Hand-over note after the visit to the toy brand

The customer sells nostalgic toys online and wants a battery-driven footballer doll. He stands on his left leg on a base and kicks a ball with his right, again and again, while a child sets the next ball in place. Volume is 20,000 a year.

He should stand about 550 mm tall and wear a football kit. The child turns the head and arms by hand. Balls are 40 to 50 mm across and weigh up to 20 g. They should run at least 2 m on a hard floor, with a kick at least every 5 seconds.

The supply is 3 V from cells that any shop sells. In normal play he may draw 2.4 W at most, and one set of cells must last 4 hours. With cells he may weigh up to 2.2 kg.

Each doll travels alone by parcel. Packed, he must fit a space of 620 x 280 x 260 mm and survive an 800 mm drop in his carton. Returns hurt this customer more than anything. Children will grab the leg while it runs, and that must not break it. He must not topple as he kicks. A faulty drive should be exchangeable without scrapping the doll.

He is for children of five and up, indoors, under EN 71-1 and EN 62115. Cells may be reached only with a tool, and the screws must stay with whatever they hold.

The customer will pay 28 euros ex works, without cells.

Our client for the design is a toy maker with its own plastics shop and hand-assembly benches. Its largest moulding press closes with 160 tonnes, and its final assembly line has no soldering station.

The designer's answer:

**What a kick costs**

A 20 g ball leaving at 4 m/s carries 0.16 J. The leg keeps part of its energy after the hit, so I store 0.38 J for each kick. The swing lasts about 0.1 s. A motor driving the leg directly would have to give nearly 4 W mechanically, and the supply allows 2.4 W electrically.

So the motor winds a spring slowly and a snail cam lets it go. The cam turns at 15 rpm and lifts over 200 degrees, which takes 2.2 s. That needs 0.17 W on average, before friction.

The leg swings from 37 degrees behind plumb to 18 ahead. The ball waits on a tee just ahead of the resting toe, so it is struck as the spring finishes its work.

**Standing on one leg**

The cells could go in the torso, but their 200 g would sit high above one foot. They lie in the base instead, centred 26 mm above the floor. At 0.3 A on average, 4 hours take 1.2 Ah. Zinc-carbon AA cells hold about 1 Ah at best, so I use two D cells.

The base is 196 x 228 mm over its lip, with its rear feet 58 mm behind the hip. At about 30 MPa in the mould it needs some 137 tonnes, which the 160-tonne press can hold. It is moulded in HIPS with 2.5 mm walls. Ribs 15 mm deep carry the deck, and the one under the standing heel is 26 mm deep. Three screws come up through a 1.5 mm steel plate into the standing sole.

The legs are hollow ABS, each in two glued halves with 2 mm walls. Inside each thigh a steel plate carries M3 studs, so the hip joints do not rely on threads in plastic. The kicking leg is 18 mm shorter, and its sole clears the deck by about 12.5 mm. A child's finger under the swinging boot needs at least 12 mm: with a leg only 8 mm shorter the gap would be about 3 mm, and the finger would be crushed there. The 0.5 mm to spare leaves out moulding tolerance, play at the hip and sag of the deck. These have to be added up, and the leg shortened further if they use it up. The tee is 24.5 mm high, to hold the ball level with the raised toe.

**Spring, lever and hip**

The spring has 42 turns of 1.2 mm wire and a rate of 0.74 N/mm. It pulls 8.4 N at rest and 25.1 N cocked, over 22.5 mm: a mean of 16.8 N x 22.5 mm gives 0.38 J. Its lever is 26 mm long, so the cocked leg is driven with 0.64 N m.

An 8 mm steel spindle with two flats joins leg, lever, follower and stop arm. It runs in greased, reamed bores in the two zinc walls of the gearbox. Ball bearings or pressed-in bushes would add parts that a 28-euro toy cannot carry for this short, light swing.

**Stopping a leg that misses the ball**

Without a ball, the whole 0.38 J must go somewhere. A steel stop arm lands on a rubber buffer and squeezes it through 13 degrees, or 0.227 rad. If the resistance rises evenly, the peak is 2 x 0.38 / 0.227 = 3.35 N m, or about 3.4. At 17 mm from the axis that is 200 N.

Stopping the leg on the cam would be simpler, but would send this blow through the roller and gears. The separate arm takes it straight to the gearbox wall.

**From motor to cam**

Four spur stages give 4.5 x 5 x 3.5 x 5 = 394 to 1. The 3 V motor gives 2 mN m at 6,000 rpm. At 0.88 for each stage, 0.47 N m reaches the cam, which asks an estimated 0.3 N m at most. A worm followed by two spur stages would be shorter, but at about 35% overall it would leave 0.28 N m.

The wheels are moulded in acetal and nylon, alternating so that unlike plastics run together. The motor pinion and the last pinion are brass. Each gear runs loose on a steel pin pressed into the case.

**The child who holds the leg**

The last wheel drives the cam through six sloping ridges, held together by a spring. They jump at about 0.5 N m. Over the lift that is 0.5 x 200 / 55 = 1.8 N m at the hip, or 9.5 N at the boot before the kick spring takes its share. I expect about 7.4 N. A rigid coupling would let the stalled motor put up to 1.65 N m on the cam.

A snail cam jams if it runs backward, so the plugs are keyed.

**Head, arms and clothes**

Head and arms are rotocast in soft PVC. A head in two hard halves would show a seam through the hair and could crack in a drop. Rotocasting also makes the hollow neck flange in one piece, in a cheaper mould. Each flange turns in a seat between the torso halves. Between flange and seat a 4 mm foam washer, squeezed into 2.6 mm, holds the pose. Friction costs far less than more drives.

The torso is two ABS halves, screwed together and to the gearbox. The shirt is knitted and slit 50 mm down the chest, so that it passes over the head.

**Making 20,000 a year**

This volume pays for steel moulds and dies. Leg and torso shells part along their middle planes and have draft from there. The gear case and its bracket are die-cast, and only their bores and threads are machined. Flat plates are stamped. Follower and stop arm are pressed from steel powder, with their flats formed in the die. Spindle, roller and brass pinions are turned.

Motor, switch, fuse, capacitor, connectors, cells, screws, nuts, studs, inserts, dowel and spring pins, clips, steel washers, rubber feet, ribbon, binding and elastic are bought.

**Wires, assembly and service**

No wire crosses a moving joint. The lead runs from the gearbox down inside the standing leg to the base, where slots pinch the wires. It has a plug at each end, so soldering stays in the subassemblies. A resettable fuse and the switch are in series with the motor.

Gearbox and legs are built separately. The shorts go over the standing leg, its foot is screwed down and the base cover closed. Then come gearbox, kicking leg, spring, torso with head and arms, and shirt. To exchange the drive, take off the shirt, pull down the shorts, remove the torso, unhook the spring, take off the kicking leg, unplug the lead and undo four nuts. The shorts come off only once the gearbox is off or the standing foot unscrewed.

**Check against the brief**

- Height: met, 548 mm.
- Packed size: not shown yet. The bare doll fits with the leg on its buffer, at about 243 mm from the left sleeve to the right thumb and 228 mm deep. That leaves 37 and 32 mm of the 280 x 260 mm for carton and padding, which have to be drawn. A cocked boot stands about 74 mm behind the base and would not fit, so the factory's trial run must end just after a kick.
- Mass: met on estimate. The first estimate is 1.7 kg and the sum of the pieces 1.94 kg; to be weighed.
- Kick rate: met with fresh cells, one every 3.9 s at the motor's rated speed; to be tested with worn ones.
- Balls: the tee takes 40 to 50 mm. The 2 m run is to be tested.
- Power: met in normal play, 0.6 A x 3 V = 1.8 W at the cam's peak. A held leg raises it to about 2.7 W.
- Supply: met, two D cells in series give 3 V.
- Four hours: met on capacity, 1.2 Ah out of 6 Ah.
- Held leg, toppling and carton drop: to be tested.
- Head and arms: set by hand; the friction is to be tested.
- Cells: met, behind a door with two captive screws. EN 71-1 and EN 62115 are to be tested.
- Exchangeable drive: met, with no glued joint to open.
- Press and soldering limits: met, the press on an estimated pressure.
- Price: not costed. Plain bearings, one motor, friction joints and rotocast vinyl serve it.

The leg can stop half wound when switched off, held only by friction in the drive. If that gives, the spring has to turn the motor backward through the gears, so I expect the leg to sink slowly, which is to be tested; on the cam's very peak a knock can still set off a kick. The label on the deck therefore says to switch off just after a kick, and to let him kick once more if he stops wound. A label doesn't prevent that stray kick, so the hazard remains: a contact on the cam should keep the motor running until the leg has dropped, and isn't in the model yet.

Two more weak spots stay open. The hip bores are unsealed and rely on their grease, which must be kept off the rubber buffer because it can swell it; the buffer should change from natural rubber to nitrile. A leg held for long draws about 0.9 A, above the fuse's 0.75 A rating, and may trip it. Either a weaker clutch spring must bring the draw under 0.75 A, or the customer must be asked whether a pause while the fuse cools will do.

design.py (build123d, millimetres) builds the pieces and their assembly, and ends with product, the parts list, where each made piece names the folder of its shop programs. Its other words: bodies: what moves as one, the first standing still; joins: how the copies of a body hold; joints: a tree, each at 0 in the pose drawn; holds_by: the pair that keeps a setting, or hand, or load; flexible: thin and springy; stops: copies that meet at the end of a range; couples: gears, screws, belts and cables; followers: pushed along until they touch; springs: their two ends; cables: drawn only; order: each copy with the way it comes from, and how far; show: about six seconds of the product at work; slings: cloth or cord fast to two bodies; bends: pressed aside as the other moves; in_place: wound, tied or threaded where it sits; yearly: how many are made in a year; spec: the ratings, loads, sizes and flows of such a product; drives: what moves each axis; tools: tool points with their payload. Part 1 of 3:

FILE: design.py
"""Battery-driven kicking footballer doll. He faces +y; his left leg stands, his right leg (+x) kicks."""

import functools
import math
from bisect import bisect
from collections import namedtuple
from itertools import accumulate

from build123d import *


def polar(at, radius, angle):
    return (at[0] + radius * math.cos(math.radians(angle)), at[1] + radius * math.sin(math.radians(angle)))


def bearing(a, b):
    """The direction from a to b, in degrees."""
    return math.degrees(math.atan2(b[1] - a[1], b[0] - a[0]))


def crossing(a, ra, b, rb):
    """Where circles about a and b cross, to the left of the way from a to b."""
    d = math.dist(a, b)
    return polar(a, ra, bearing(a, b) + math.degrees(math.acos((ra * ra + d * d - rb * rb) / (2 * ra * d))))


# ---------------------------------------------------------------- axes and pose
BASE_TOP = 46
HIP_Z = 256
LEG_X = 33                      # each leg's middle plane, and its seam
BODY_Y = -7                     # seam plane of torso, shirt and head
SHOULDER_Z = 384
NECK_Z = 413
KICK_REST, KICK_COCKED = 18, -37      # leg ahead of plumb: on the buffer, as drawn, and on the cam's peak
KICK_LIFT = 18                  # the kicking leg is so much shorter, and leaves room for a finger above the base
ARM_POSE = {"left": 12, "right": 28}
WALL = 2                        # of the moulded shells
DRAFT = 1.5
GLUE = 0.1
SEAM = 0.02                     # each half ends so far short of its seam plane

# ---------------------------------------------------------------- sculpted forms
# A form is lofted through rows (z, x0, x1, y0, y1, fullness); its mould parts at "mid" and opens along "pull".
# A stroke (start, through, end, width, height) raises a fold or sinks a groove on the front (1) or back (-1).
Form = namedtuple("Form", "rows pull mid step count relief", defaults=(7, 12, None))

# Legs: from the hip axis
SHIN = ((-210, 14, 52, -39.5, -0.5, 2.2), (-182, 14.5, 51.5, -39, -1, 2.2), (-160, 13, 53, -35, 5, 2.2), (-135, 11, 55, -29, 15, 2.1),
        (-108, 11, 55, -24, 22, 2.1), (-92, 9.5, 55.5, -22, 26, 2.1), (-72, 7, 55.5, -24, 28, 2))
STANDING_LEG = Form(SHIN + ((-48, 1.5, 56.5, -28, 31.5, 2.1), (-28, 0, 59, -29, 31.5, 2.3), (0, 1, 61.5, -29, 31.5, 2.4), (20, 4, 62.5, -28, 31, 2.6),
                            (32, 8, 60, -26, 31, 2.7), (38, 15, 53, -20, 27, 2.6), (41, 26, 40, -5, 14, 2.4)), "x", LEG_X, 6)
KICKING_LEG = Form(tuple((z + KICK_LIFT, *rest) for z, *rest in SHIN)
                   + ((-42, 5, 58, -27, 29, 2.2), (-26, 4, 60.5, -28, 29, 2.2), (-3, 5, 61.5, -28, 28, 2.3), (19, 8, 59.5, -25, 25, 2.3),
                      (32, 14, 53, -19, 19, 2.3), (39, 20, 46, -12, 12, 2.2), (42, 27, 39, -5, 5, 2.2)), "x", LEG_X, 6)
THIGH_FACE, THIGH_WALL = 39, 3  # the flat inner wall of each thigh
STANDING_LEDGE, KICKING_LEDGE = (-30, 3), (-24, 14)      # height at that wall, and fall toward the other leg in degrees
LEDGE_R = 3.5
LEG_TABS = (-150, -100, -55)    # locating tabs inside the seam
TAB_T, TAB_DEPTH, TAB_LAP, RIB_DRAFT = 1.1, 3, 3, 0.7
GUSSETS, GUSSET_T, GUSSET_TOP, GUSSET_TOE = (-12, -7, -2), 1.1, -14.5, 11
LEDGE_HOLES = ((8.5, 8, 10), (19, -7, 6))               # x, y, diameter; the plug of the leg's lead passes the first
STANDING_STUDS = ((22.5, 28), (22.5, 3), (22.5, -22), (-19.5, -23))      # the fourth, behind the bracket
KICKING_STUDS = ((0, 20), (9, -9), (-9, -9))            # the third, behind the second
M3_CLEAR, M3_CORE = 3.4, 2.5
BACKING_T, BACKING_EDGE = 1, 4.5                        # stud plates inside the thighs
STANDING_KEEPERS, KICKING_KEEPERS, KEEPER_GAP = (-22, 20), (-11, 18), 0.2      # heights of the ribs that trap those plates

# Socks: from the middle of the cuff's top, along the shin
SOCK_AT, SHIN_LEAN = (-1, -106), 13
CUFF_R, SOCK_LENGTH, SOCK_WALL = 27.5, 86, 1.5
SOCK = Form(((-90, -22, 22, -21, 25, 2.1), (-80, -22, 22, -23, 25, 2.1), (-62, -24, 24, -25, 25, 2.1), (-42, -26.5, 26.5, -26.5, 26.5, 2), (-28, -26.5, 26.5, -26.5, 26.5, 2),
             (-23, -CUFF_R, CUFF_R, -CUFF_R, CUFF_R, 2), (-3, -CUFF_R, CUFF_R, -CUFF_R, CUFF_R, 2), (0.5, -25.5, 25.5, -25.5, 25.5, 2)), "x", 0, 2)
BAND_TOP, BAND_W, BAND_T, BAND_GAP = -5, 17, 0.3, 2     # the gap at the rear joint is in degrees

# Boots
SOLE_Z, SOLE_T, SOLE_R = BASE_TOP - HIP_Z, 3, 2
BOOT = Form(((1, -27.5, 27.5, -47, 45, 2.6), (13, -27, 27, -46.6, 44, 2.6), (22, -26.6, 26.6, -46.3, 38, 2.6), (28, -26.3, 26.3, -46.1, 26, 2.6),
             (35, -26, 26, -45.8, 15, 2.6), (44, -25.4, 25.4, -45.2, 12, 2.6), (55, -24, 24, -43.5, 11, 2.6)), "y", -14, 4, 14)
BOOT_WALL = 1.8
COLLAR_LINE = ((-50, 39), (-32, 33), (-14, 31), (2, 35), (30, 38))
HEEL_TAB_R, HEEL_TAB_Z = 12.5, 38
SOLE_SCREWS, SOLE_WIRE_HOLE = ((-7, -26), (7, -26), (0, 24)), (0, -12)
SOLE_BOSS_D, SOLE_BOSS_H, SOLE_PILOT, SOLE_PILOT_DEPTH, WIRE_HOLE_D, SPIGOT_H = 7, 15, 2.7, 13, 10.5, 20      # the plug passes the wire hole

# Torso
TORSO = Form(((308, -68, 68, -60, 46, 2.3), (326, -68, 68, -60, 46, 2.3), (338, -67.5, 67.5, -59, 46, 2.4), (352, -65, 65, -56, 44, 2.7), (368, -61.3, 61.3, -52, 41, 2.8),
              (384, -61, 61, -47.5, 36, 2.7), (396, -60.5, 60.5, -43, 31, 2.6), (402, -55, 55, -40.5, 28, 2.5), (407, -45, 45, -37.5, 25, 2.3), (412, -21, 21, -26, 12, 2)), "y", BODY_Y, 5, 16)
TORSO_RIM, RING_T, RING_W, RING_PROUD, RING_LIP, HOOK_W = 317, 3, 7, 0.6, 3, 3
RING_LUGS, RING_LUG_H = (-23, 23), 1.2      # lugs under the chest's rim, in notches of the waist ring
TORSO_SCREWS, TORSO_TABS = ((-51, 18, 331), (51, 18, 331), (-39, 14, 394), (39, 14, 394)), (322, 343)      # each screw's joint face
WELL_D, WELL_WALL, BOSS_D, PILOT_D, PILOT_DEPTH = 6.6, 1.5, 6, 2.3, 9.5
NECK_D, NECK_FLANGE_D, SHOULDER_D, SHOULDER_FLANGE_D = 42, 51, 20, 29
SHOULDER_X, COLLAR_L, COLLAR_T, FLANGE_L, PLUG_PLAY = 62, 4, 2.5, 8, 1
FOAM_T, FOAM_GAP, FOAM_SLIT = 4, 2.6, 1      # a foam washer behind each collar, squeezed by a third, holds head and arms as they are set
CRADLE_X, CRADLE_SPAN, CRADLE_LAP, CRADLE_PLAY = (8, -19), (338, 364), 8, 0.15      # ribs in the chest, round the top of the gear case

# Head: the locks of the hair are strokes on the back
HEAD_WALL, HAIR_T, VENT_D = 2.8, 5, 10
EAR_Z, EAR_T, EAR_SPAN = (452, 448), 6.5, 0.36      # lower edge, left and right; thickness; share of the skull's depth
LOCKS = (((1, 498), (15, 498), (28, 495), 1.7, -3), ((2, 494), (10, 488), (14, 481), 1.7, -2.2), ((-4, 489), (6, 482), (12, 473), 1.7, -2.2),
         ((-9, 483), (0, 478), (8, 472), 1.7, -2.6), ((-9, 474), (1, 467), (8, 459), 1.7, -2), ((13, 494), (20, 484), (24, 460), 1.7, -2),
         ((23, 492), (29, 482), (29, 460), 1.7, -1.8), ((31, 493), (35, 472), (36, 448), 1.7, -2), ((33, 499), (41, 494), (38, 475), 1.7, -2),
         ((39, 505), (48, 493), (43, 473), 1.7, -2), ((-19, 468), (-13, 455), (-14, 439), 1.7, -2.6), ((-3, 464), (1, 451), (0, 439), 1.7, -3),
         ((9, 453), (9, 445), (13, 438), 1.7, -2.6), ((12, 463), (19, 454), (23, 442), 1.7, -2), ((-21, 487), (-18, 481), (-14, 478), 1.7, -2),
         ((-28, 488), (-25, 481), (-20, 475), 1.7, -2), ((-34, 485), (-31, 477), (-24, 473), 1.7, -1.8), ((-27, 468), (-25, 454), (-25, 439), 1.7, -1.8),
         ((-35, 471), (-36, 456), (-34, 444), 1.7, -1.8), ((-21, 499), (-13, 498), (-5, 497), 1.7, -1.8), ((-11, 509), (6, 516), (23, 517), 1.7, -1.4),
         ((-3, 502), (16, 507), (35, 505), 1.7, -1.4), ((42, 467), (43, 458), (42, 449), 1.7, -2.2), ((-27, 496), (-35, 491), (-40, 481), 1.7, -1.4),
         ((-20, 503), (-17, 511), (-10, 521), 1.7, -1.6), ((-7, 463), (-6, 453), (-7, 442), 1.7, -1.2), ((-8, 518), (8, 525), (26, 525), 1.7, -1.2),
         ((-8, 526), (2, 533), (17, 536), 1.7, -1.2), ((16, 511), (32, 512), (45, 507), 1.7, -1.2), ((-40, 474), (-42, 464), (-41, 453), 1.7, -1.4))
FACE = (((0, 478), (0, 471), (0, 464), 3.5, 4), ((-3, 463), (0, 463), (3, 463), 4.5, 5),                                     # nose
        *(stroke for s in (-1, 1) for stroke in (
            ((s * 15, 479), (s * 21, 480), (s * 27, 479), 6, -4), ((s * 19, 479), (s * 21, 479), (s * 23, 479), 3.5, 3),    # eye
            ((s * 11, 490), (s * 21, 493), (s * 32, 489), 2, 1.2), ((s * 24, 456), (s * 27, 455), (s * 29, 457), 9, 4))),    # brow, cheek
        ((-15, 450), (0, 446), (15, 450), 2, -2.5), ((-9, 452), (0, 451), (9, 452), 2.2, 1.5),                              # mouth
        ((4, 446), (6, 443), (7, 440), 3.2, 4), ((-4, 432), (0, 431), (4, 432), 6, 2.5),                                    # tongue, chin
        *(((x - 12, 535), (x - 3, 521), (x, 506), 2.2, -1.6) for x in (-26, -13, 0, 13, 26, 38)))                            # fringe
NAPE = (((0, 422), (0, 432), (0, 444), 16, 1), ((-29, 424), (-33, 432), (-37, 441), 4, -4), ((29, 424), (33, 432), (37, 441), 4, -4))


def strokes(lines, x, z):
    """The height of a set of strokes at one place."""
    total = 0
    for a, b, c, width, height in lines:
        if min(a[0], b[0], c[0]) - 4 * width < x < max(a[0], b[0], c[0]) + 4 * width and min(a[1], b[1], c[1]) - 4 * width < z < max(a[1], b[1], c[1]) + 4 * width:
            total += height * max(weight * math.exp(-math.dist(p, (x, z)) ** 2 / (2 * width ** 2)) for p, weight in stroke_path(a, b, c))
    return total


@functools.cache
def stroke_path(a, b, c, count=40):
    """Places on the curve from a through b to c, each with its share of the height: a stroke fades toward its ends."""
    return [(tuple(p * (1 - t) * (1 - 2 * t) + 4 * q * t * (1 - t) + r * t * (2 * t - 1) for p, q, r in zip(a, b, c)), 1 - 0.7 * (2 * t - 1) ** 4)
            for t in (k / count for k in range(count + 1))]


def head_relief(x, z, side, rise):
    """Hair stands off the skull above a scalloped hairline, and hangs over each ear; locks and features lie on top."""
    above_ear = z - EAR_Z[x > 0]
    ear = math.copysign(EAR_T, x) * (1 + math.tanh(above_ear / 2.2)) / 2 * math.exp(-(above_ear / 25) ** 2 - (rise / EAR_SPAN) ** 4)
    hairline = 503 - 54 * (x / 56) ** 4 + 2 * math.cos(x / 2.1) if side > 0 else 440 + 12 * ((x + 4) / 50) ** 2 + 2.2 * math.cos((x - 7) / 2.1)
    hair = HAIR_T * (1 + math.tanh((z - hairline) / (2.6 if side > 0 else 1.7))) / 2
    return ear, side * min(2 * rise, 1) * min((z - NECK_Z) / 10, 1) * (hair + strokes(FACE if side > 0 else LOCKS + NAPE, x, z))


HEAD = Form(((NECK_Z, -27, 27, -34, 20, 2), (419, -28, 28, -34.5, 22, 2), (425, -34, 33, -35, 34, 2.1), (431, -40, 39, -37, 44, 2.2), (439, -43.5, 44, -41, 49, 2.2),
             (446, -46, 47.5, -46, 51, 2.3), (455, -48.5, 51.5, -50, 52, 2.3), (464, -50.5, 54.5, -53, 52, 2.3), (475, -52, 57, -55, 51.5, 2.3),
             (488, -52, 59, -55, 51, 2.3), (501, -49, 59.5, -52, 50, 2.3), (511, -43, 57, -48, 48, 2.2), (520, -33, 51, -41, 44, 2.2), (528, -24, 43, -34, 39, 2.1),
             (536, -17, 35, -26, 32, 2.1), (542, -12, 27, -19, 24, 2), (546, -4, 20, -14, 13, 2), (548, 3, 13, -10, 2, 2)), "y", BODY_Y, 2.4, 76, head_relief)

# Right arm: from the shoulder axis
ARM_WALL, WRIST, HAND_FORWARD, HAND_OUTWARD, HAND_TURN = 1.6, (97, 0, -137), 42, 3, 4
ARM = Form(((-143, 94, 101, -3, 4, 2), (-140, 90, 105, -7.5, 8, 2), (-134, 87.5, 106.5, -9.5, 9.5, 2), (-122, 87.5, 106.5, -9.5, 9.5, 2), (-106, 87, 111, -12, 12, 2),
            (-82, 88, 115, -14, 15, 2), (-57, 87, 113, -17, 12, 2), (-27, 73, 99, -15, 15, 2), (0, 63, 85, -15, 15, 2), (9, 63, 80, -12, 12, 2), (15, 66, 73, -4, 4, 2)), "y", 0, 4, 10)
# The hand: from the wrist, the thumb toward +x. The fingers lie in one fan, so that the mould opens
PALM = Form(((-28, -7, 5, -2.5, 2.5, 2), (-25, -11, 9.5, -4.5, 4.5, 2), (-18, -12, 11.3, -5.5, 5.5, 2), (-10, -11, 8, -6.5, 6.5, 2), (-2, -7.5, 6, -6, 6, 2), (3, -4, 4, -4, 4, 2)), "y", 0, 3, 10)
FINGERS = ((-8, -18, -17, 14, 18), (-2.5, -22, -2, 6, 23), (3, -22, 13, 12, 22), (7, -19, 28, 9, 19), (5, -12.5, 68, 6, 15))      # root x, z; spread, curl; length
FINGER_R, FINGERTIP_R, HAND_THINNING = 3.6, 3.1, 0.78

# Clothes: from the floor
CLOTH_T, ARMHOLE_X, SHIRT_HEM, SHIRT_NECK, SHORTS_HEM, WAIST, SHORTS_Y, STRIPE_W = 0.4, 82, 263, 414.5, 185, 325, 4, 8
CUFF_Z, STRIPE_TOP, ELASTIC_W, ELASTIC_GRIP = -132, 268, 10, 0.15
SEAM_LAP, HEM_W, BINDING_W = 5, 4, 2.5      # each seam is lapped and stitched through, hems lie double, and a tape binds the neck
NECK_SLIT = (0.4, 50)                       # down the chest, so that the shirt goes over the head
SHIRT_FOLDS = (((26, 362), (50, 338), (68, 310), 3.5, 2.2), ((42, 299), (56, 299), (70, 303), 2.5, 2), ((40, 288), (53, 285), (65, 281), 2.5, 2),
               ((-68, 382), (-55, 362), (-33, 355), 3.5, 2), ((-66, 399), (-50, 392), (-38, 384), 3, 1.6), ((-55, 338), (-54, 305), (-52, 274), 4, 1.6),
               ((-50, 313), (5, 314), (62, 311), 4, 1.8), ((-46, 280), (-5, 283), (40, 285), 3, 1.3))
SHORTS_FOLDS = (((-30, 254), (-17, 244), (-4, 239), 3, 2), ((-45, 222), (-26, 214), (-9, 208), 3, 2), ((30, 256), (33, 236), (28, 212), 4, 2.5), ((-66, 232), (-58, 218), (-42, 206), 3, 1.6))
SLEEVE_FOLDS = (((86, -66), (98, -72), (112, -68), 3, 1.6), ((84, -30), (92, -22), (100, -24), 3, 1.3), ((88, -98), (98, -104), (110, -100), 3, 1.3))


def folds(lines):
    return lambda x, z, side, rise: (0, side * min(2 * rise, 1) * strokes(lines, x, z))


SHIRT = Form(((259, -80, 69, -62, 52, 3.8), (266, -80, 69, -62, 52, 3.8), (290, -80.5, 75, -63, 52, 3.5), (320, -81, 78.5, -63.5, 50, 3.1), (350, -80, 78, -60, 48, 2.9), (384, -77, 75, -51, 41, 2.8),
              (396, -73, 70, -46, 35, 2.6), (403, -65, 61, -42.5, 31, 2.5), (409, -52, 48, -39.5, 28, 2.3), (413, -40, 38, -38, 25, 2.1), (416, -34, 32, -37.5, 24, 2), (424, -31, 31, -37, 23, 2)), "y", BODY_Y, 4.5, 30, folds(SHIRT_FOLDS))
CUFF = ((-136, 87.2, 106.8, -9.8, 9.8, 2), (-128, 87.2, 106.8, -9.8, 9.8, 2))      # knitted, and tight on the wrist
SLEEVES = {"left": Form(CUFF + ((-122, 85, 111, -14, 14, 2.1), (-115, 84, 114, -18, 18, 2.2), (-102, 84, 118, -21, 21, 2.2), (-78, 84, 122, -23, 22, 2.2), (-60, 84, 123, -24, 21, 2.2),
                                (-54, 83, 122, -24, 21, 2.2), (-51.5, 72, 120.5, -24, 21, 2.3), (-45, 60, 117, -24, 21, 2.4), (-26, 54, 106, -23, 22, 2.3), (0, 50, 95, -21, 21, 2.2),
                                (10, 50, 89, -19, 19, 2.2), (19, 54, 81, -13, 13, 2.1), (23, 62, 74, -5, 5, 2), (24, 66, 70, -1.5, 1.5, 2)), "y", 0, 3.8, 12, folds(SLEEVE_FOLDS)),
           "right": Form(CUFF + ((-124, 85, 111, -16, 13, 2.2), (-118, 83.5, 115, -25, 18, 2.3), (-106, 83.5, 117, -27, 21, 2.3), (-80, 84, 118, -24, 22, 2.2), (-60, 84, 116, -24, 21, 2.2),
                                 (-54, 83, 115, -24, 21, 2.2), (-51.5, 72, 114.5, -24, 21, 2.3), (-45, 60, 112, -24, 21, 2.4), (-26, 52, 102, -23, 22, 2.3), (0, 48, 88, -21, 21, 2.2),
                                 (10, 48, 83, -19, 19, 2.2), (19, 53, 77, -13, 13, 2.1), (23, 60, 71, -5, 5, 2), (24, 64, 68, -1.5, 1.5, 2)), "y", 0, 3.8, 12, folds(SLEEVE_FOLDS))}
SHORTS = {"left": Form(((181, -79, -3, -42, 42, 2.4), (196, -74, 0, -43, 42, 2.5), (211, -70, 7, -47, 42, 2.8), (234, -76, 17, -54, 43, 3.2), (254, -77, 24, -56, 43, 3.4),
                        (272, -73, 26, -55, 42, 3.4), (292, -62, 20, -47, 34, 3)), "y", SHORTS_Y, 6, 22, folds(SHORTS_FOLDS)),
          "right": Form(((181, 4, 61, -26, 61, 2.7), (196, 1, 65, -31, 59, 2.9), (212, -6, 67, -39, 56, 3.1), (235, -16, 66, -52, 50, 3.2), (254, -24, 65.5, -56, 45, 3.4),
                         (272, -26, 65, -55, 43, 3.4), (292, -20, 58, -47, 34, 3)), "y", SHORTS_Y, 6, 22, folds(SHORTS_FOLDS))}
SEAT = Form(((196, -5, 5, -13, 12, 3), (199, -9, 9, -19, 29, 3), (205, -12, 12, -25, 35.5, 3), (214, -15, 14, -32, 39.5, 3), (223, -18, 14, -38, 40.5, 3), (238, -32, 27, -43, 36, 3),
             (262, -60, 52, -44, 32, 3), (278, -71, 63.5, -55, 41, 3.1), (296, -71, 68, -60, 46, 2.7), (308, -69.2, 69.2, -61.2, 47.2, 2.3), (330, -69.2, 69.2, -61.2, 47.2, 2.3)), "y", BODY_Y, 5, 16)


# ---------------------------------------------------------------- gearbox
# Seen from the kicking side, from the hip axis: X forward, Y up
FRONT, REAR, TOP, BOTTOM, BRACKET_BOTTOM = 17, -48.5, 100, -18, -27
CASE_OUTLINE = ((FRONT, -13), (FRONT, TOP), (-33, TOP), (REAR, 84), (REAR, -2), (-25, BOTTOM), (-10, BOTTOM))
BRACKET_OUTLINE = ((FRONT, BRACKET_BOTTOM), *CASE_OUTLINE[1:-1], (-13, BOTTOM), (-13, BRACKET_BOTTOM))
CASE_FACE, CASE_FLOOR, CASE_RIM, PLATE_BACK, ZINC_WALL, ZINC_DRAFT, CORNER_R = 11, 9, -21, -23, 1.8, 1, 3
SKIRT_SLOPE = ((-25, -THIGH_FACE), (-50, -26))            # the bracket's wall falls away behind the thigh
FLANGE_T, FLANGE_FRONT, FLANGE_TOP = 2.5, 27.5, 35
RECESS, RECESS_END, RECESS_FLOOR = (11, 47), -2, (10, 14)      # the sloping recess in the front: from, to; its floor at each
WINDOWS, CASE_WINDOW_END, BRACKET_WINDOW = (49, 62), 8, (-31.5, -23.5)
LIP_T, LIP_H, TONGUE_LEAN, TONGUE_END = 1.4, 2.5, 3, RECESS_END + 1.4      # the roller passes over the tongue's end
CASE_SCREWS, CASE_BOSS_D, CASE_BOSS_END, PILLAR_D = ((-42.5, 5), (11.5, -8), (-32, 92.5), (11.5, 86)), 9, 5, 7      # the screws clamp through the bracket's pillars
MOUNT_Y, MOUNT_SCREWS, MOUNT_PAD, MOUNT_FLOOR = 76, (4, -14), (5.5, 8), 3      # where the torso is screwed on; the pad's depth and height
LOCK_T, SMALL_LOCK_T = 0.4, 0.3      # toothed lock washers, M3 and M2
HIP_SOCKET_AT, HIP_SOCKET_BOSS = (-4, 42.5), (7, -17)      # the motor's socket lies behind the bracket's window; its boss's diameter and top

PINION_TEETH, SHIFT, BACKLASH = 12, 0.3, 0.1              # the backlash is in modules, off each gear
STAGES = ((0.5, 54), (0.5, 60), (0.8, 42), (0.8, 60))     # module, wheel's teeth
CENTRES = [module * (PINION_TEETH + teeth) / 2 for module, teeth in STAGES]
WHEEL_SPANS = ((5, 8), (0.8, 3.6), (-14.2, -10.2), (-8.2, -3.2))
PINION_SPANS = ((3.9, 8.3), (-0.3, 5), (-14.8, -8.8), (-10.2, -2.7))
PINION_SPIGOT_D, PINION_SPIGOT_END, THIRD_BORE, PINION_LEAD, MOTOR_KNURL_D = 7, -14.8, 3.1, 0.5, 2.08
SECOND_BODY_D, SECOND_HUB_D = 15, 6
CAM_DISTANCE, CAM_BEARING = 31.5, 129
CAM_AT = polar((0, 0), CAM_DISTANCE, CAM_BEARING)
THIRD_AT = polar(CAM_AT, CENTRES[3], 106)
SECOND_AT = polar(THIRD_AT, CENTRES[2], 84)
MOTOR_AT = (0.5, 69)
FIRST_AT = crossing(SECOND_AT, CENTRES[1], MOTOR_AT, CENTRES[0])
AXLES = (FIRST_AT, SECOND_AT, THIRD_AT, CAM_AT)
MOTOR_D, MOTOR_L, MOTOR_FACE, MOTOR_BOSS_D, MOTOR_SHAFT_D, MOTOR_HOLES, MOTOR_TABS = 24, 27, -3, 6.2, 2, 17, ((-3, -8), (3, -8))
CUP_D, CUP_TOP = 28, -1
MOTOR_SCREWS = [polar(MOTOR_AT, MOTOR_HOLES / 2, angle) for angle in (45, 225)]

# Snail cam and follower: the spiral lifts the roller over half a turn, then the roller drops down an undercut step and passes clear
# of the hub while the buffer gives. The cam asks 0.3 N m at most. Cam
ARM_L, ARM_SPAN, ARM_EYE_R, HUB_R, HUB_END = 21, (5.5, 8.5), 4, 5.75, -4.5
ROLLER_R, ROLLER_SPAN, ROLLER_BORE, ROLLER_PLAY, PIN_SPIGOT_D, PIN_HEAD = 4.5, (1.3, 5.3), 4, 0.1, 3, (6, 0.8)
REST_LIFT = 9                   # the arm's angle from the line of centres, with the stop arm on the buffer
CAM_RISE, CAM_START, CAM_SPAN, CAM_RIM, CAM_FLOOR, CAM_HUB_R, NOSE_R = 200, 8.5, (-0.6, 4.7), 2.2, 1.6, 5.5, 2
SWING = KICK_REST - KICK_COCKED

# Slip clutch: a spring of 24 N holds the cam wheel's six ridges against the cam's. They climb at 0.42 N m and jump at 0.5, which is 7.4 N at the boot.
# Between two ridges the cam can run ahead
RIDGES, RIDGE_SPAN, RIDGE_H, RIDGE_TOP, CLUTCH_R, CLUTCH_TORQUES = 6, (10.5, 14.5), 1, 0.8, 15, (0.42, 0.5)      # flanks of 45 degrees
CLUTCH_PLAY = round(360 / RIDGES - 2 * math.degrees(math.atan((RIDGE_TOP + RIDGE_H) / RIDGE_SPAN[0])), 1)
CLUTCH_HUB_D, CLUTCH_HUB_END, CLUTCH_SEATS, CLUTCH_WASHER_T = 6.8, -12, (-14.7, -5.6), 0.8
CLUTCH_SPRING_D, CLUTCH_WIRE, CLUTCH_COILS, CLUTCH_FREE = 9, 1, 4, 14
CLUTCH_FITTED = round(CLUTCH_SEATS[1] - CLUTCH_SEATS[0], 1)

# Each gear runs loose on a dowel pin that is pressed into the case
AXLE_SIZES, AXLE_END, AXLE_BOSS_END, AXLE_BOSS_WALL = ((3, 18), (3, 32), (3, 32), (4, 35)), 12, 13.6, 1.5
AXLE_GRIP, AXLE_PLAY, AXLE_LEADS, AXLE_ROOM, GEAR_PLAY, END_PLAY = 0.02, 0.2, (0.6, 0.3), (0.8, 0.5), 0.15, 0.5      # pairs: in the bracket, in the case
HUB_SPANS = ((PINION_SPANS[1][0], WHEEL_SPANS[0][1]), (PINION_SPANS[2][0], WHEEL_SPANS[1][1]), (PINION_SPIGOT_END, PINION_SPANS[3][1]))
THRUST_FACES = (*((low - END_PLAY / 2, high + END_PLAY / 2) for low, high in HUB_SPANS), (CLUTCH_SEATS[0] - CLUTCH_WASHER_T, CAM_SPAN[1]))
Axle = namedtuple("Axle", "at d length low high")
SEATS = [Axle(at, *size, *faces) for at, size, faces in zip(AXLES, AXLE_SIZES, THRUST_FACES)]

# Stop arm and buffer, of 70 Shore A: a kick that meets no ball swings 13 degrees into it
STOP_ANGLE, STOP_L, STOP_TIP_W, STOP_HUB_R, STOP_SPAN, HUB_GAP = 146, 25.5, 4, 7.5, (-20.3, -10.8), 0.2
BUFFER_SPAN, BUFFER_L, BUFFER_FOOT, BUFFER_GRIP = (9.5, 24.5), 24, (3, 4), 0.2      # its span is from the hip axis, along the arm
POCKET_DEPTH, POCKET_WALL, KEEPER_RIBS = 8, 2.2, (13, 21)

# Hip shaft, spring lever and spring: 0.74 N/mm, 8 N at rest and 25 N cocked; 0.38 J a kick, and 3.7 m/s at the boot
SPINDLE_D, SPINDLE_END_D, SPINDLE_FLATS, JOURNAL_PLAY, SPINDLE_SPAN, SPINDLE_STEP = 8, 5, 5.5, 0.07, (-29.6, 51), -20.4
HIP_BOSS_D, HIP_BOSS_END, INNER_BOSS_D, INNER_BOSS_SPAN, SHIM_T = 11, 13.5, 11, (-27, -20.5), 0.5
CLIP_GROOVE_D, CLIP_GROOVE, BROACH_STOCK = 4, (-28.35, -27.6), 0.3
HUB_PLAY, SINTERED_PLAY = 0.06, 0.12        # on the spindle's flats, in broached and in sintered hubs
SLEEVE_D, SLEEVE_BORE, LEVER_SLEEVE_D, LEVER_START, LEVER_SPAN, LEVER_HUB_R = 9.7, 8.1, 11, 14.3, (16.75, 20.25), 6
CROSS_PIN_Z, CROSS_PIN_D, CROSS_PIN_CLEAR = 30, 2, 2.2      # the pin only keeps the leg on; it has play in the sleeve, and carries no torque
DRIVE_HUB_D, DRIVE_HUB_HOLE = 15, 15.3      # the hip shaft's hub takes the torque from the flats, and pilots it in the thigh
LEVER_L, LEVER_ANGLE, EYE_R, EYE_D = 26, 54, 3.4, 2.8
SPRING_Z, SPRING_D, SPRING_WIRE, SPRING_COILS, SPRING_FREE = 18.5, 10, 1.2, 42, 66.8
SPRING_TENSION = 6              # newtons that are wound in, and hold its coils shut
ANCHOR_EYE, ANCHOR_POSTS, ANCHOR_T, ANCHOR_POST_D = (11.5, 92), ((-1, 93), (-11, 93)), 1.5, 6
ANCHOR_TAB_W, ANCHOR_NOTCH_W = 6.4, 3.5
SPRING_ENDS = (polar(polar((0, 0), LEVER_L, LEVER_ANGLE), 0.35, 90), polar(ANCHOR_EYE, 0.65, -90))
SPRING_FITTED = round(math.dist(*SPRING_ENDS), 1)

# ---------------------------------------------------------------- base
BASE_AT, BASE_W, BASE_L, BASE_SLOPE, BASE_R, BASE_WALL = (-9, 36), 180, 212, 3.5, 6, 2.5
BASE_LIP, BASE_LIP_SPAN, LIP_BLEND = 4.5, (1.5, 6.5), 2
CEILING = BASE_TOP - BASE_WALL
TOP_SLOTS, TOP_SLOT_W = ((-19.5, -49, 12), (-73, 72, 17)), 4.5      # x, y, length
TOP_GROOVE, LABEL_AT, LABEL_SIZE = (55.5, -4, 85), (26.5, 14), (53, 44, 0.2)
# A ball of 40 to 50 lies on the tee just ahead of the resting toe
TEE_AT, TEE_D, TEE_H, TEE_DRAFT, TEE_CUP = (LEG_X, 126.4), 18, 24.5, 3, (13, 1.5)
CELL_D, CELL_L, CELL_PIP = 34.2, 61.5, (9.5, 1.5)        # IEC R20 (D), largest size
BAY_AT, BAY_W, BAY_L, BAY_RIM, CELL_Z, CELL_PITCH = (22, 2), 70.4, 88, 5.5, 26, 34.8
DOOR_T, DOOR_EAR, DOOR_BOSS_D = 2, 5.5, 11
DOOR_SCREWS = [(BAY_AT[0], BAY_AT[1] + s * (BAY_L / 2 + DOOR_EAR)) for s in (-1, 1)]
DOOR_SCREW_L, DOOR_GROOVE_D, DOOR_GROOVE, CLIP_ROOM = 12, 2.3, (7, 7.65), (6.7, 6)      # a clip keeps each screw in the door, and lets it draw back clear of its insert
COVER_T, COVER_TOP, COVER_PLAY, COVER_RIM, COVER_BOSS_H = 1.6, BASE_LIP_SPAN[1] - BASE_WALL, 0.4, (1.2, 4), 12      # the cover shuts in all wiring
COVER_SCREWS = ((-84, -26), (70, -26), (-84, 88), (-9, 88), (70, 88))
CONTACT_Y, SHORT_BOSS_H, CONTACT_T, CONTACT_W, CONTACT_R = 39, 6, 0.25, 10, 1
CONTACT_FOOT, CONTACT_BENDS, CONTACT_LEGS, CONTACT_HOLE_D = (4.6, 5.2), (80, 35), (10.5, 4), 3.2
PLUS_PRELOAD, MINUS_PRELOAD = 5, 13      # degrees that the leaves are bent further than they sit: they still press the shortest cell, of 59.5
RIB_X, RIBS_Y, RIB_T, RIB_H, HEEL_RIB_H = -53, (-42, 36, 100), 1.4, 15, 26      # the rib under the standing heel is in line with the bay's end wall
WIRE_D, WIRE_SLOT = 1.3, (1.1, 5)      # slots pinch the wires, and keep a pull off their joints
WIRE_LUG_W, WIRE_LUG_H, WIRE_LUG_R = 7, 9, 2      # each slot lies in a lug under its rib, and leaves the rib whole
WIRE_LUG_TIP = CEILING - RIB_H - WIRE_LUG_H
WIRE_Z = WIRE_LUG_TIP + WIRE_SLOT[1] - 1.5
SLOTS_ALONG, SLOTS_ACROSS = (-14, -8, 24, 82), ((-92, 36), (-92, 100), (-76, 100), (-32, 36))      # under the long rib, and under the cross ribs
FEET, FOOT_D, FOOT_STEM_D, FOOT_GRIP, FOOT_H = [(BASE_AT[0] + sx * 64, BASE_AT[1] + sy * 94) for sx in (-1, 1) for sy in (-1, 1)], 10, 6, 0.5, 3
SWITCH_AT, SWITCH_EARS, SWITCH_TRAVEL, SWITCH_DROP, SWITCH_PITCH = (-86, 122), 24, 4, 5, 5
SOCKET_AT = (-72, 10)           # plug between doll and base
ANKLE_T, ANKLE_SIZE, WIRE_COLLAR_D, WIRE_COLLAR_H = 1.5, (30, 66), 14, 3      # steel plate under the standing foot
ANKLE_HOLES = (*((*at, 3.9) for at in SOLE_SCREWS), (*SOLE_WIRE_HOLE, WIRE_COLLAR_D + 0.4))


# ---------------------------------------------------------------- lofting
def even(rows, step):
    """Rows at even steps, on curves that pass through the given ones and never overshoot them."""
    steps = [math.hypot(b[0] - a[0], max(abs(v - u) for u, v in zip(a[1:5], b[1:5]))) for a, b in zip(rows, rows[1:])]
    rates = [[(v - u) / h for u, v in zip(a, b)] for a, b, h in zip(rows, rows[1:], steps)]
    slopes = [rates[0], *([2 * p * q / (p + q) if p * q > 0 else 0 for p, q in zip(a, b)] for a, b in zip(rates, rates[1:])), rates[-1]]
    out, count = [], round(sum(steps) / step)
    for i in range(count + 1):
        s, k = i * sum(steps) / count, 0
        while k < len(steps) - 1 and s > steps[k]:
            s, k = s - steps[k], k + 1
        t, h = s / steps[k], steps[k]
        out.append(tuple((1 + 2 * t) * (1 - t) ** 2 * a + t * (1 - t) ** 2 * h * p + t * t * (3 - 2 * t) * b + t * t * (t - 1) * h * q
                         for a, b, p, q in zip(rows[k], rows[k + 1], slopes[k], slopes[k + 1])))
    return out


def ring(form, row):
    """Points round one section, evenly spaced on each side of the parting; both sides lean in from it by the draft."""
    z, x0, x1, y0, y1, fullness = row
    a0, a1, b0, b1 = (x0, x1, y0, y1) if form.pull == "y" else (y0, y1, x0, x1)
    points = []
    for side, high in ((1, b1 - form.mid), (-1, b0 - form.mid)):
        lean = math.tan(math.radians(DRAFT)) * abs(high)
        turns = [(1 - math.cos(k * math.pi / 200)) * math.pi / 2 for k in range(201)]
        rises = [abs(math.sin(t)) ** (2 / fullness) if 0 < k < 200 else 0 for k, t in enumerate(turns)]
        fine = [((a0 + a1) / 2 + side * ((a1 - a0) / 2 - lean * r) * math.copysign(abs(math.cos(t)) ** (2 / fullness), math.cos(t)), high * r) for t, r in zip(turns, rises)]
        run = [0, *accumulate(math.dist(p, q) for p, q in zip(fine, fine[1:]))]
        for k in range(form.count):
            i = bisect(run, s := run[-1] * k / form.count) - 1
            a, b = (p + (q - p) * (s - run[i]) / (run[i + 1] - run[i]) for p, q in zip(fine[i], fine[i + 1]))
            across, along = form.relief(a, z, side, b / high) if form.relief else (0, 0)
            a, b = a + across, b + along + form.mid
            points.append(Vector(a, b, z) if form.pull == "y" else Vector(b, a, z))
    return points


def section(form, points):
    """The closed outline through a ring of points: one curve on each side of the parting."""
    across, pull = (Vector(1, 0, 0), Vector(0, 1, 0))[::1 if form.pull == "y" else -1]
    edges = []
    for side, half in ((1, points[:form.count + 1]), (-1, points[form.count:] + points[:1])):
        ways = [(pull * way - across * math.tan(math.radians(DRAFT))) * side * (q - p).length for way, p, q in ((1, *half[:2]), (-1, *half[-2:]))]
        edges.append(Edge.make_spline(half, ways, parameters=list(range(len(half))), scale=False))
    return Wire(edges)


@functools.cache
def rings(form):
    return [ring(form, row) for row in even(form.rows, form.step)]


@functools.cache
def drawn_in(form, inset):
    """The form's rings, moved so far into it. A wall that is thicker than the rings' step bridges fine relief, as a rolling ball would."""
    outer, inner, reach = rings(form), [], 3 if inset > form.step else 1
    for i, points in enumerate(outer):
        near, moved = outer[max(i - reach, 0):i + reach + 1], []
        for j, p in enumerate(points):
            columns = [(j + k) % len(points) for k in range(-reach, reach + 1)]
            way = (near[-1][j] - near[0][j]).cross(points[columns[-1]] - points[columns[0]]).normalized() * (1 if form.pull == "y" else -1)
            gaps = [(gap.dot(way), gap.length) for gap in (row[k] - p for row in near[1:-1] for k in columns[1:-1])] if reach > 1 else []
            moved.append(p + way * max((along + math.sqrt(room) for along, far in gaps if (room := inset ** 2 - far ** 2 + along ** 2) > 0), default=inset))
        inner.append(moved)
    return inner


@functools.cache
def skin(form, inset=0.0, shut=False):
    """The solid of a form, or the room so far inside it. A shut room keeps that distance from both ends too."""
    rows = list(drawn_in(form, inset))
    levels = [sum(p.Z for p in rows[i]) / len(rows[i]) for i in (0, -1)]
    if shut:
        levels = [form.rows[0][0] + inset, form.rows[-1][0] - inset]
        heights = [sum(p.Z for p in points) / len(points) for points in rows]
        ends = [(k := min(max(bisect(heights, z), 1), len(rows) - 1), (z - heights[k - 1]) / (heights[k] - heights[k - 1])) for z in levels]
        first, last = ([p + (q - p) * t for p, q in zip(rows[k - 1], rows[k])] for k, t in ends)
        rows = [first, *rows[ends[0][0] + (ends[0][1] > 0.5):ends[1][0] - (ends[1][1] < 0.5)], last]
    for i in (0, -1):
        rows[i] = [Vector(p.X, p.Y, levels[i]) for p in rows[i]]
    return Solid.make_loft([section(form, points) for points in rows])


def row_at(form, z):
    return min(even(form.rows, 0.5), key=lambda row: abs(row[0] - z))


def outline(form, z, inset, level):
    """The section of a form at the height z, drawn in by inset, as a face at level."""
    _, x0, x1, y0, y1, fullness = row_at(form, z)
    return Face(section(form, ring(form, (level, x0 + inset, x1 - inset, y0 + inset, y1 - inset, fullness))))


def block(x=(-300, 300), y=(-300, 300), z=(-300, 600)):
    return Solid.make_box(x[1] - x[0], y[1] - y[0], z[1] - z[0], Plane((x[0], y[0], z[0])))


def post(at, way, d, length, draft=0.0):
    """A round post or hole from a place along a way, which narrows by its draft."""
    plane, tip = Plane(at, z_dir=way), d / 2 - length * math.tan(math.radians(draft))
    return Solid.make_cone(d / 2, tip, length, plane) if draft else Solid.make_cylinder(d / 2, length, plane)


def rounded(points, radius):
    with BuildSketch() as sketch:
        with BuildLine():
            FilletPolyline(*points, radius=radius, close=True)
        make_face()
    face = sketch.face()
    return face if face.normal_at().Z > 0 else -face


def beside(mid, side):
    """From a seam plane outward, on that side."""
    return sorted((mid + side * SEAM, mid + side * 100))


def blade(at, way, normal, thickness, length=60):
    """A slab with that thickness at a place, which thickens along a way by the draft of a rib."""
    plane, grow = Plane(at, x_dir=way, z_dir=Vector(way).cross(Vector(normal))), length * math.tan(math.radians(RIB_DRAFT))
    corners = [(0, -thickness / 2), (length, -thickness / 2 - grow), (length, thickness / 2 + grow), (0, thickness / 2)]
    return Solid.extrude(Face(Wire.make_polygon([plane.from_local_coords((u, v, -200)) for u, v in corners])), plane.z_dir * 400)


def seam_tabs(form, levels, side):
    """Ribs on the wall of the half on that side, which reach across the seam and locate the other half."""
    across, pull = (Vector(1, 0, 0), Vector(0, 1, 0))[::1 if form.pull == "y" else -1]
    tabs, deep = [], pull * side
    for z in levels:
        i = min(range(len(rings(form))), key=lambda k: abs(rings(form)[k][0].Z - z))
        for j, turn, inward in ((0, side, -across), (form.count, -side, across)):
            wall, clear = drawn_in(form, WALL / 2)[i], drawn_in(form, WALL + 2 * GLUE)[i][j]
            last = next(k for k in range(form.count) if (wall[j + k * turn] - clear).dot(inward) > TAB_DEPTH + 0.6)
            corners = [*(wall[j + k * turn] for k in range(last, 0, -1)), wall[j] + deep * 0.5, clear + deep * 0.5, clear - deep + inward * 0.05,
                       clear - deep * TAB_LAP + inward * 0.8, clear - deep * TAB_LAP + inward * TAB_DEPTH]
            web = Solid.extrude(Face(Wire.make_polygon([(p.X, p.Y, clear.Z - 2) for p in corners])), (0, 0, 4))
            tabs.append(web & blade(clear - deep * (TAB_LAP + 1), deep, (0, 0, 1), TAB_T))
    return tabs


# ---------------------------------------------------------------- legs
def hip_notch(ledge, face, drop=0.0):
    """What is cut from the inside of a thigh: all inboard of face and above the sloping ledge."""
    level = lambda x: ledge[0] - drop - (THIGH_FACE - x) * math.tan(math.radians(ledge[1]))
    with BuildPart() as notch:
        with BuildSketch(Plane.XZ):
            with BuildLine():
                Polyline((-60, level(-60)), (face, level(face)), (face, 100), (-60, 100), close=True)
            make_face()
        extrude(amount=100, both=True)
    return notch.part


def leg_outer(form, ledge, lift, keepers):
    """The outer half, with ribs that end just behind the stud plate."""
    plate = THIGH_FACE + THIGH_WALL + BACKING_T + KEEPER_GAP
    with BuildPart() as half:
        add(skin(form))
        add(skin(form, WALL), mode=Mode.SUBTRACT)
        add(block(x=beside(LEG_X, 1), z=(SOLE_Z + SOLE_T + lift, 100)) - hip_notch(ledge, THIGH_FACE + THIGH_WALL, WALL), mode=Mode.INTERSECT)
        add([skin(form, WALL / 2) & blade((plate, 0, z), (1, 0, 0), (0, 0, 1), TAB_T) for z in keepers])
    return half.part


def leg_inner(form, ledge, lift):
    """The inner half, with the ledge and the flat wall that closes the top of the outer half."""
    with BuildPart() as wall:
        add(hip_notch(ledge, THIGH_FACE + THIGH_WALL, WALL))
        add([hip_notch(ledge, THIGH_FACE), block(x=(-300, LEG_X - SEAM))], mode=Mode.SUBTRACT)
        add(skin(form), mode=Mode.INTERSECT)
    with BuildPart() as half:
        add(block(x=beside(LEG_X, -1), z=(SOLE_Z + SOLE_T + lift, 100)) - hip_notch(ledge, THIGH_FACE))
        add(skin(form), mode=Mode.INTERSECT)
        top = half.faces().filter_by(GeomType.PLANE).sort_by(Axis.Z)[-1]
        fillet([e for e in top.edges() if e.geom_type != GeomType.LINE], LEDGE_R)
        add(skin(form, WALL) - hip_notch(ledge, THIGH_FACE + THIGH_WALL, WALL), mode=Mode.SUBTRACT)
        add(wall.part)
        add(seam_tabs(form, [z + lift for z in LEG_TABS], -1))
    return half.part


def standing_inner_moulding():
    with BuildPart() as half:
        add(leg_inner(STANDING_LEG, STANDING_LEDGE, 0))
        add([post((THIGH_FACE - 1, y, z), (1, 0, 0), M3_CLEAR, THIGH_WALL + 2) for y, z in STANDING_STUDS], mode=Mode.SUBTRACT)
    return half.part


def make_standing_leg_outer():
    with BuildPart() as half:
        add(leg_outer(STANDING_LEG, STANDING_LEDGE, 0, STANDING_KEEPERS))
        mirror(about=Plane.YZ, mode=Mode.REPLACE)
    return half.part


def make_standing_leg_inner():
    with BuildPart() as half:
        add(standing_inner_moulding())
        add([post((x, y, STANDING_LEDGE[0] + 2), (0, 0, -1), d, 8) for x, y, d in LEDGE_HOLES], mode=Mode.SUBTRACT)      # for the wires
        mirror(about=Plane.YZ, mode=Mode.REPLACE)
    return half.part


def make_kicking_leg_outer():
    with BuildPart() as half:
        add(leg_outer(KICKING_LEG, KICKING_LEDGE, KICK_LIFT, KICKING_KEEPERS))
    return half.part


def make_kicking_leg_inner():
    level = lambda x: KICKING_LEDGE[0] - WALL / 2 - (THIGH_FACE - x) * math.tan(math.radians(KICKING_LEDGE[1]))
    with BuildPart() as gussets:
        with BuildSketch(Plane.XZ):
            with BuildLine():
                Polyline((THIGH_FACE + 1, level(THIGH_FACE + 1)), (THIGH_FACE + 1, GUSSET_TOP), (THIGH_FACE, GUSSET_TOP), (GUSSET_TOE, level(GUSSET_TOE)), close=True)
            make_face()
        extrude(amount=20, both=True)
    with BuildPart() as half:
        add(leg_inner(KICKING_LEG, KICKING_LEDGE, KICK_LIFT))
        add([gussets.part & blade((GUSSET_TOE - 1, y, 0), (1, 0, 0), (0, 1, 0), GUSSET_T) for y in GUSSETS])
        add([post((THIGH_FACE - 1, y, z), (1, 0, 0), M3_CLEAR, THIGH_WALL + 2) for y, z in KICKING_STUDS], mode=Mode.SUBTRACT)
        add(post((THIGH_FACE - 1, 0, 0), (1, 0, 0), DRIVE_HUB_HOLE, THIGH_WALL + 2), mode=Mode.SUBTRACT)
    return half.part


def backing_outline(studs):
    """Round the outermost studs."""
    with BuildSketch() as plate:
        Polygon(*sorted(studs, key=lambda p: bearing([sum(v) / len(studs) for v in zip(*studs)], p)), align=None)
        offset(amount=BACKING_EDGE)
    return plate.face()


def backing_plate(studs):
    with BuildPart() as plate:
        extrude(backing_outline(studs), amount=BACKING_T, dir=(0, 0, 1))
        with Locations(*studs):
            Hole(3 / 2)
    return plate.part


def make_standing_backing_plate():
    return backing_plate(STANDING_STUDS)


def make_kicking_backing_plate():
    with BuildPart() as plate:
        add(backing_plate(KICKING_STUDS))
        Hole(DRIVE_HUB_HOLE / 2)
    return plate.part


SHIN_PLACE = Pos(LEG_X, *SOCK_AT) * Rot(-SHIN_LEAN, 0, 0)


def sock_half():
    """A thin shell whose top lip closes on the calf."""
    below = lambda z: block(z=(-300, z)).moved(Rot(0, RIB_DRAFT, 0))
    with BuildPart() as half:
        add(skin(SOCK) & below(0))
        add(skin(SOCK, SOCK_WALL) & below(-WALL), mode=Mode.SUBTRACT)
        add(skin(STANDING_LEG, -GLUE).moved(SHIN_PLACE.inverse()), mode=Mode.SUBTRACT)
        add(block(x=beside(0, 1), z=(-SOCK_LENGTH, 10)), mode=Mode.INTERSECT)
    return half.part


def make_sock_right_half():
    with BuildPart() as half:
        add(sock_half())
    return half.part


def make_sock_left_half():
    with BuildPart() as half:
        add(sock_half())
        mirror(about=Plane.YZ, mode=Mode.REPLACE)
    return half.part


def make_sock_band():
    with BuildPart() as band:
        with BuildSketch(Plane.XZ):
            with Locations((CUFF_R + BAND_T / 2, BAND_W / 2)):
                Rectangle(BAND_T, BAND_W)
        revolve(axis=Axis.Z, revolution_arc=360 - BAND_GAP)
    return band.part


def boot_outside():
    """The upper as a solid, cut to its collar and heel tab."""
    with BuildPart() as collar:
        with BuildSketch(Plane.YZ):
            with BuildLine():
                Spline(*COLLAR_LINE)
                Polyline(COLLAR_LINE[-1], (COLLAR_LINE[-1][0], 70), (COLLAR_LINE[0][0], 70), COLLAR_LINE[0])
            make_face()
        extrude(amount=40, both=True)
        add(post((0, -60, HEEL_TAB_Z), (0, 1, 0), 2 * HEEL_TAB_R, 32), mode=Mode.SUBTRACT)
    with BuildPart() as boot:
        add(skin(BOOT))
        add([collar.part, block(z=(-10, SOLE_T))], mode=Mode.SUBTRACT)
    return boot.part


def make_boot():
    with BuildPart() as boot:
        add(boot_outside())
        add(skin(BOOT, BOOT_WALL), mode=Mode.SUBTRACT)
    return boot.part

def make_sole():
    """Its spigot is glued into the ankle; the standing one takes the screws from the base."""
    welt = functools.partial(outline, BOOT, SOLE_T)
    ankle = lambda z, inset: outline(STANDING_LEG, SOLE_Z + z, inset, z).moved(Pos(-LEG_X, 0, 0))
    with BuildPart() as sole:
        loft([welt(SOLE_R * (1 - k) ** 2 - 0.25, SOLE_R * k) for k in (0, 0.45, 0.9)])      # its edge is rounded
        loft([welt(SOLE_R * 0.01 - 0.25, SOLE_R * 0.9), welt(-0.15, SOLE_T)])
        loft([welt(BOOT_WALL + GLUE, SOLE_T), welt(BOOT_WALL + 3 * GLUE, SOLE_T + 3)])
        loft([welt(BOOT_WALL + 1.7, SOLE_T), welt(BOOT_WALL + 1.6, SOLE_T + 3)], mode=Mode.SUBTRACT)
        loft([ankle(SOLE_T, WALL + GLUE), ankle(SOLE_T + SPIGOT_H, WALL + 2 * GLUE)])
        loft([ankle(SOLE_T, 2 * WALL + 0.3), ankle(SOLE_T + SPIGOT_H, 2 * WALL - 0.4)], mode=Mode.SUBTRACT)
        add([post((x, y, 1), (0, 0, 1), SOLE_BOSS_D, SOLE_BOSS_H - 1, 1) for x, y in SOLE_SCREWS])
        add([post((x, y, 0), (0, 0, 1), SOLE_PILOT + 0.1, SOLE_PILOT_DEPTH, 0.5) for x, y in SOLE_SCREWS], mode=Mode.SUBTRACT)
        with Locations(SOLE_WIRE_HOLE):
            Hole(WIRE_HOLE_D / 2)
    return sole.part


# ---------------------------------------------------------------- torso, head and arms
def case_rear(x):
    """The drafted rear wall of the gear case."""
    return REAR + (x - CASE_RIM) * math.tan(math.radians(ZINC_DRAFT))


def collar_pads(side):
    """Where the shell is thickened to the length of its collars; the pads are drafted from the seam."""
    pad = SHOULDER_D / 2 + COLLAR_T + 0.5
    return [block(z=(0, 100)).moved(Pos(0, BODY_Y + side * NECK_FLANGE_D / 2, NECK_Z - COLLAR_L) * Rot(-side * RIB_DRAFT, 0, 0)),
            *(block(x=sorted((0, s * 50)), z=(-pad, 100)).moved(Pos(s * (SHOULDER_X - COLLAR_L), BODY_Y + side * SHOULDER_FLANGE_D / 2, SHOULDER_Z) * Rot(0, 0, s * side * RIB_DRAFT))
              for s in (-1, 1))]


def ring_lugs(rim, play=0.0):
    """The room that the chest's lugs take under a rim."""
    return [block((x - HOOK_W / 2 - play, x + HOOK_W / 2 + play), (0, 90), (rim - RING_LUG_H - play, rim)) for x in RING_LUGS]


def torso_half(side):
    """The shell of the front (1) or back (-1), with half of each collar and a hook under the waist ring."""
    rim = row_at(TORSO, TORSO_RIM)[4 if side > 0 else 3]
    with BuildPart() as half:
        add(skin(TORSO))
        add(skin(TORSO, WALL).cut(*collar_pads(side)), mode=Mode.SUBTRACT)
        add(post((0, BODY_Y, NECK_Z - SEAM), (0, 0, -1), NECK_D + 2 * COLLAR_T, COLLAR_L - 1))
        add([post((s * (SHOULDER_X - SEAM), BODY_Y, SHOULDER_Z), (-s, 0, 0), SHOULDER_D + 2 * COLLAR_T, COLLAR_L - 1) for s in (-1, 1)])
        add([post((0, BODY_Y, NECK_Z + 1), (0, 0, -1), NECK_D, COLLAR_L + 2), post((-70, BODY_Y, SHOULDER_Z), (1, 0, 0), SHOULDER_D, 140)], mode=Mode.SUBTRACT)
        add(block(y=beside(BODY_Y, side), z=(TORSO_RIM, 600)) + (ring_lugs(TORSO_RIM) if side > 0 else []), mode=Mode.INTERSECT)
        with BuildSketch(Plane.YZ):
            with BuildLine():
                under = TORSO_RIM - RING_T - GLUE
                Polyline([(rim - side * depth, z) for depth, z in ((0.2, TORSO_RIM + 1), (0.2, under - 1.5), (4, under - 1.3), (4, under), (1.8, under), (1.8, TORSO_RIM + 1))], close=True)
            make_face()
        extrude(amount=HOOK_W / 2, both=True)
    return half.part


def torso_wells(grow=0.0):
    """The holes that the back's screws go down: four to the front, two to the gear case."""
    ends = [*((*at, WALL) for at in TORSO_SCREWS), *((x, case_rear(x), HIP_Z + MOUNT_Y, MOUNT_FLOOR) for x in MOUNT_SCREWS)]
    return ([post((x, y - floor + grow, z), (0, -1, 0), WELL_D + 2 * grow, 90, -0.6) for x, y, z, floor in ends]
            + [post((x, y + grow, z), (0, -1, 0), M3_CLEAR + 2 * grow, 5) for x, y, z, _ in ends])


def make_torso_back():
    with BuildPart() as back:
        add(torso_half(-1))
        add([skin(TORSO, WALL / 2) & post(at, (0, -1, 0), WELL_D + 2 * WELL_WALL, 90, -0.6) for at in TORSO_SCREWS])
        with BuildPart() as mounts:
            add([post((x, REAR + 2, HIP_Z + MOUNT_Y), (0, -1, 0), WELL_D + 2 * WELL_WALL, 20, -0.6) for x in MOUNT_SCREWS])
            add([blade((x, REAR + 2, HIP_Z), (0, -1, 0), (1, 0, 0), TAB_T, 20) & block(z=(TORSO_RIM + 5, HIP_Z + MOUNT_Y + 8)) for x in MOUNT_SCREWS])
            split(bisect_by=Plane((CASE_RIM, REAR - 0.02, 0), z_dir=(math.tan(math.radians(ZINC_DRAFT)), -1, 0)))
            add(skin(TORSO, WALL / 2), mode=Mode.INTERSECT)
        add(torso_wells(), mode=Mode.SUBTRACT)
    return back.part


def cradle(x):
    """A rib that is notched for the top front corner of the gear case."""
    short = (x - CASE_RIM) * math.tan(math.radians(ZINC_DRAFT)) - CRADLE_PLAY
    front, top, (low, high), tip = FRONT - short, HIP_Z + TOP - short, CRADLE_SPAN, FRONT - CRADLE_LAP
    with BuildPart() as rib:
        with BuildSketch(Plane.YZ.offset(x)):
            with BuildLine():
                Polyline((front, low), (front, top), (tip, top + 0.1), (tip, high), (60, high + 6), (60, low - 6), close=True)
            make_face()
        extrude(amount=2, both=True)
        add(blade((x, tip, HIP_Z), (0, 1, 0), (1, 0, 0), TAB_T - 0.1), mode=Mode.INTERSECT)
        add(skin(TORSO, WALL / 2), mode=Mode.INTERSECT)
    return rib.part


def make_torso_front():
    with BuildPart() as front:
        add(torso_half(1))
        add([skin(TORSO, WALL / 2) & post(at, (0, 1, 0), BOSS_D, 30, -0.6) for at in TORSO_SCREWS])
        add([post(at, (0, 1, 0), PILOT_D, PILOT_DEPTH, 0.5) for at in TORSO_SCREWS], mode=Mode.SUBTRACT)
        add([*seam_tabs(TORSO, TORSO_TABS, 1), *(cradle(x) for x in CRADLE_X)])
    return front.part


def make_waist_ring():
    level = functools.partial(outline, TORSO, TORSO_RIM)
    with BuildPart() as waist:
        loft([level(-RING_PROUD, 0), level(0.1 - RING_PROUD, RING_T)])
        loft([level(WALL + 2 * GLUE, RING_T), level(WALL + 4 * GLUE, RING_T + RING_LIP)])
        loft([level(WALL + 2, RING_T), level(WALL + 1.9, RING_T + RING_LIP)], mode=Mode.SUBTRACT)
        loft([level(RING_W + 0.1, 0), level(RING_W, RING_T)], mode=Mode.SUBTRACT)
        with Locations(*[(0, y) for y in row_at(TORSO, TORSO_RIM)[3:5]]):
            Box(HOOK_W + 0.4, 2 * WALL, 2 * RING_T, mode=Mode.SUBTRACT)      # notches for the torso's hooks
        add([room - extrude(level(WALL + GLUE, 0), amount=RING_T, dir=(0, 0, 1), mode=Mode.PRIVATE) for room in ring_lugs(RING_T, 2 * GLUE)], mode=Mode.SUBTRACT)
    return waist.part


def plug(d, flange_d, inset, lead):
    """The shoulder, neck and flange by which a vinyl piece turns in its collar; the shoulder's face is at z = 0."""
    neck, r, shoulder, flange = COLLAR_L + FOAM_GAP, (d - PLUG_PLAY) / 2 - inset, flange_d / 2 - 0.3 - inset, flange_d / 2 - inset
    with BuildPart() as stub:
        with BuildSketch(Plane.XZ) as half:
            with BuildLine():
                Polyline((0, lead), (shoulder, lead), (shoulder, inset), (r, inset), (r, -neck - inset), (flange, -neck - inset),
                         (flange, inset - neck - FLANGE_L), (0, inset - neck - FLANGE_L), close=True)
            make_face()
            fillet(half.vertices().group_by(Axis.X)[-1], max(2.5 - inset, 0.3))
            if inset:
                fillet(half.vertices().filter_by(lambda corner: abs(corner.X - r) < 0.01), 0.98 * inset)
        revolve(axis=Axis.Z)
    return stub.part


def foam_outline(d, flange_d):
    """A ring with a slit, by which it is opened and laid round the neck behind a flange."""
    with BuildSketch() as washer:
        Circle(flange_d / 2 - 1.5)
        Circle((d - PLUG_PLAY) / 2 + GLUE, mode=Mode.SUBTRACT)
        Rectangle(flange_d, FOAM_SLIT, align=(Align.MIN, Align.CENTER), mode=Mode.SUBTRACT)
    return washer.face()


def make_neck_washer():
    with BuildPart() as washer:
        extrude(foam_outline(NECK_D, NECK_FLANGE_D), amount=FOAM_T)
    return washer.part


def make_shoulder_washer():
    with BuildPart() as washer:
        extrude(foam_outline(SHOULDER_D, SHOULDER_FLANGE_D), amount=FOAM_T)
    return washer.part


def head_body(inset=0.0):
    with BuildPart() as head:
        add(skin(HEAD, inset, True) if inset else skin(HEAD))
        add(plug(NECK_D, NECK_FLANGE_D, inset, 6).moved(Pos(0, BODY_Y, NECK_Z)))
    return head.part


def make_head():
    with BuildPart() as head:
        add(head_body())
        add(head_body(HEAD_WALL), mode=Mode.SUBTRACT)
        add(post((0, BODY_Y, NECK_Z - 22), (0, 0, 1), VENT_D, 12), mode=Mode.SUBTRACT)
    return head.part


def finger(length, inset):
    with BuildPart() as digit:
        with BuildSketch(Plane.XZ):
            with BuildLine():
                root, tip = FINGER_R - inset, FINGERTIP_R - inset
                Line((0, length + tip), (0, -root))
                RadiusArc((0, -root), (root, 0), -root)
                Line((root, 0), (tip, length))
                RadiusArc((tip, length), (0, length + tip), -tip)
            make_face()
        revolve(axis=Axis.Z)
    return digit.part


HAND_PLACE = Pos(*WRIST) * Rot(HAND_FORWARD, 0, 0) * Rot(0, -HAND_OUTWARD, 0) * Rot(0, 0, HAND_TURN)
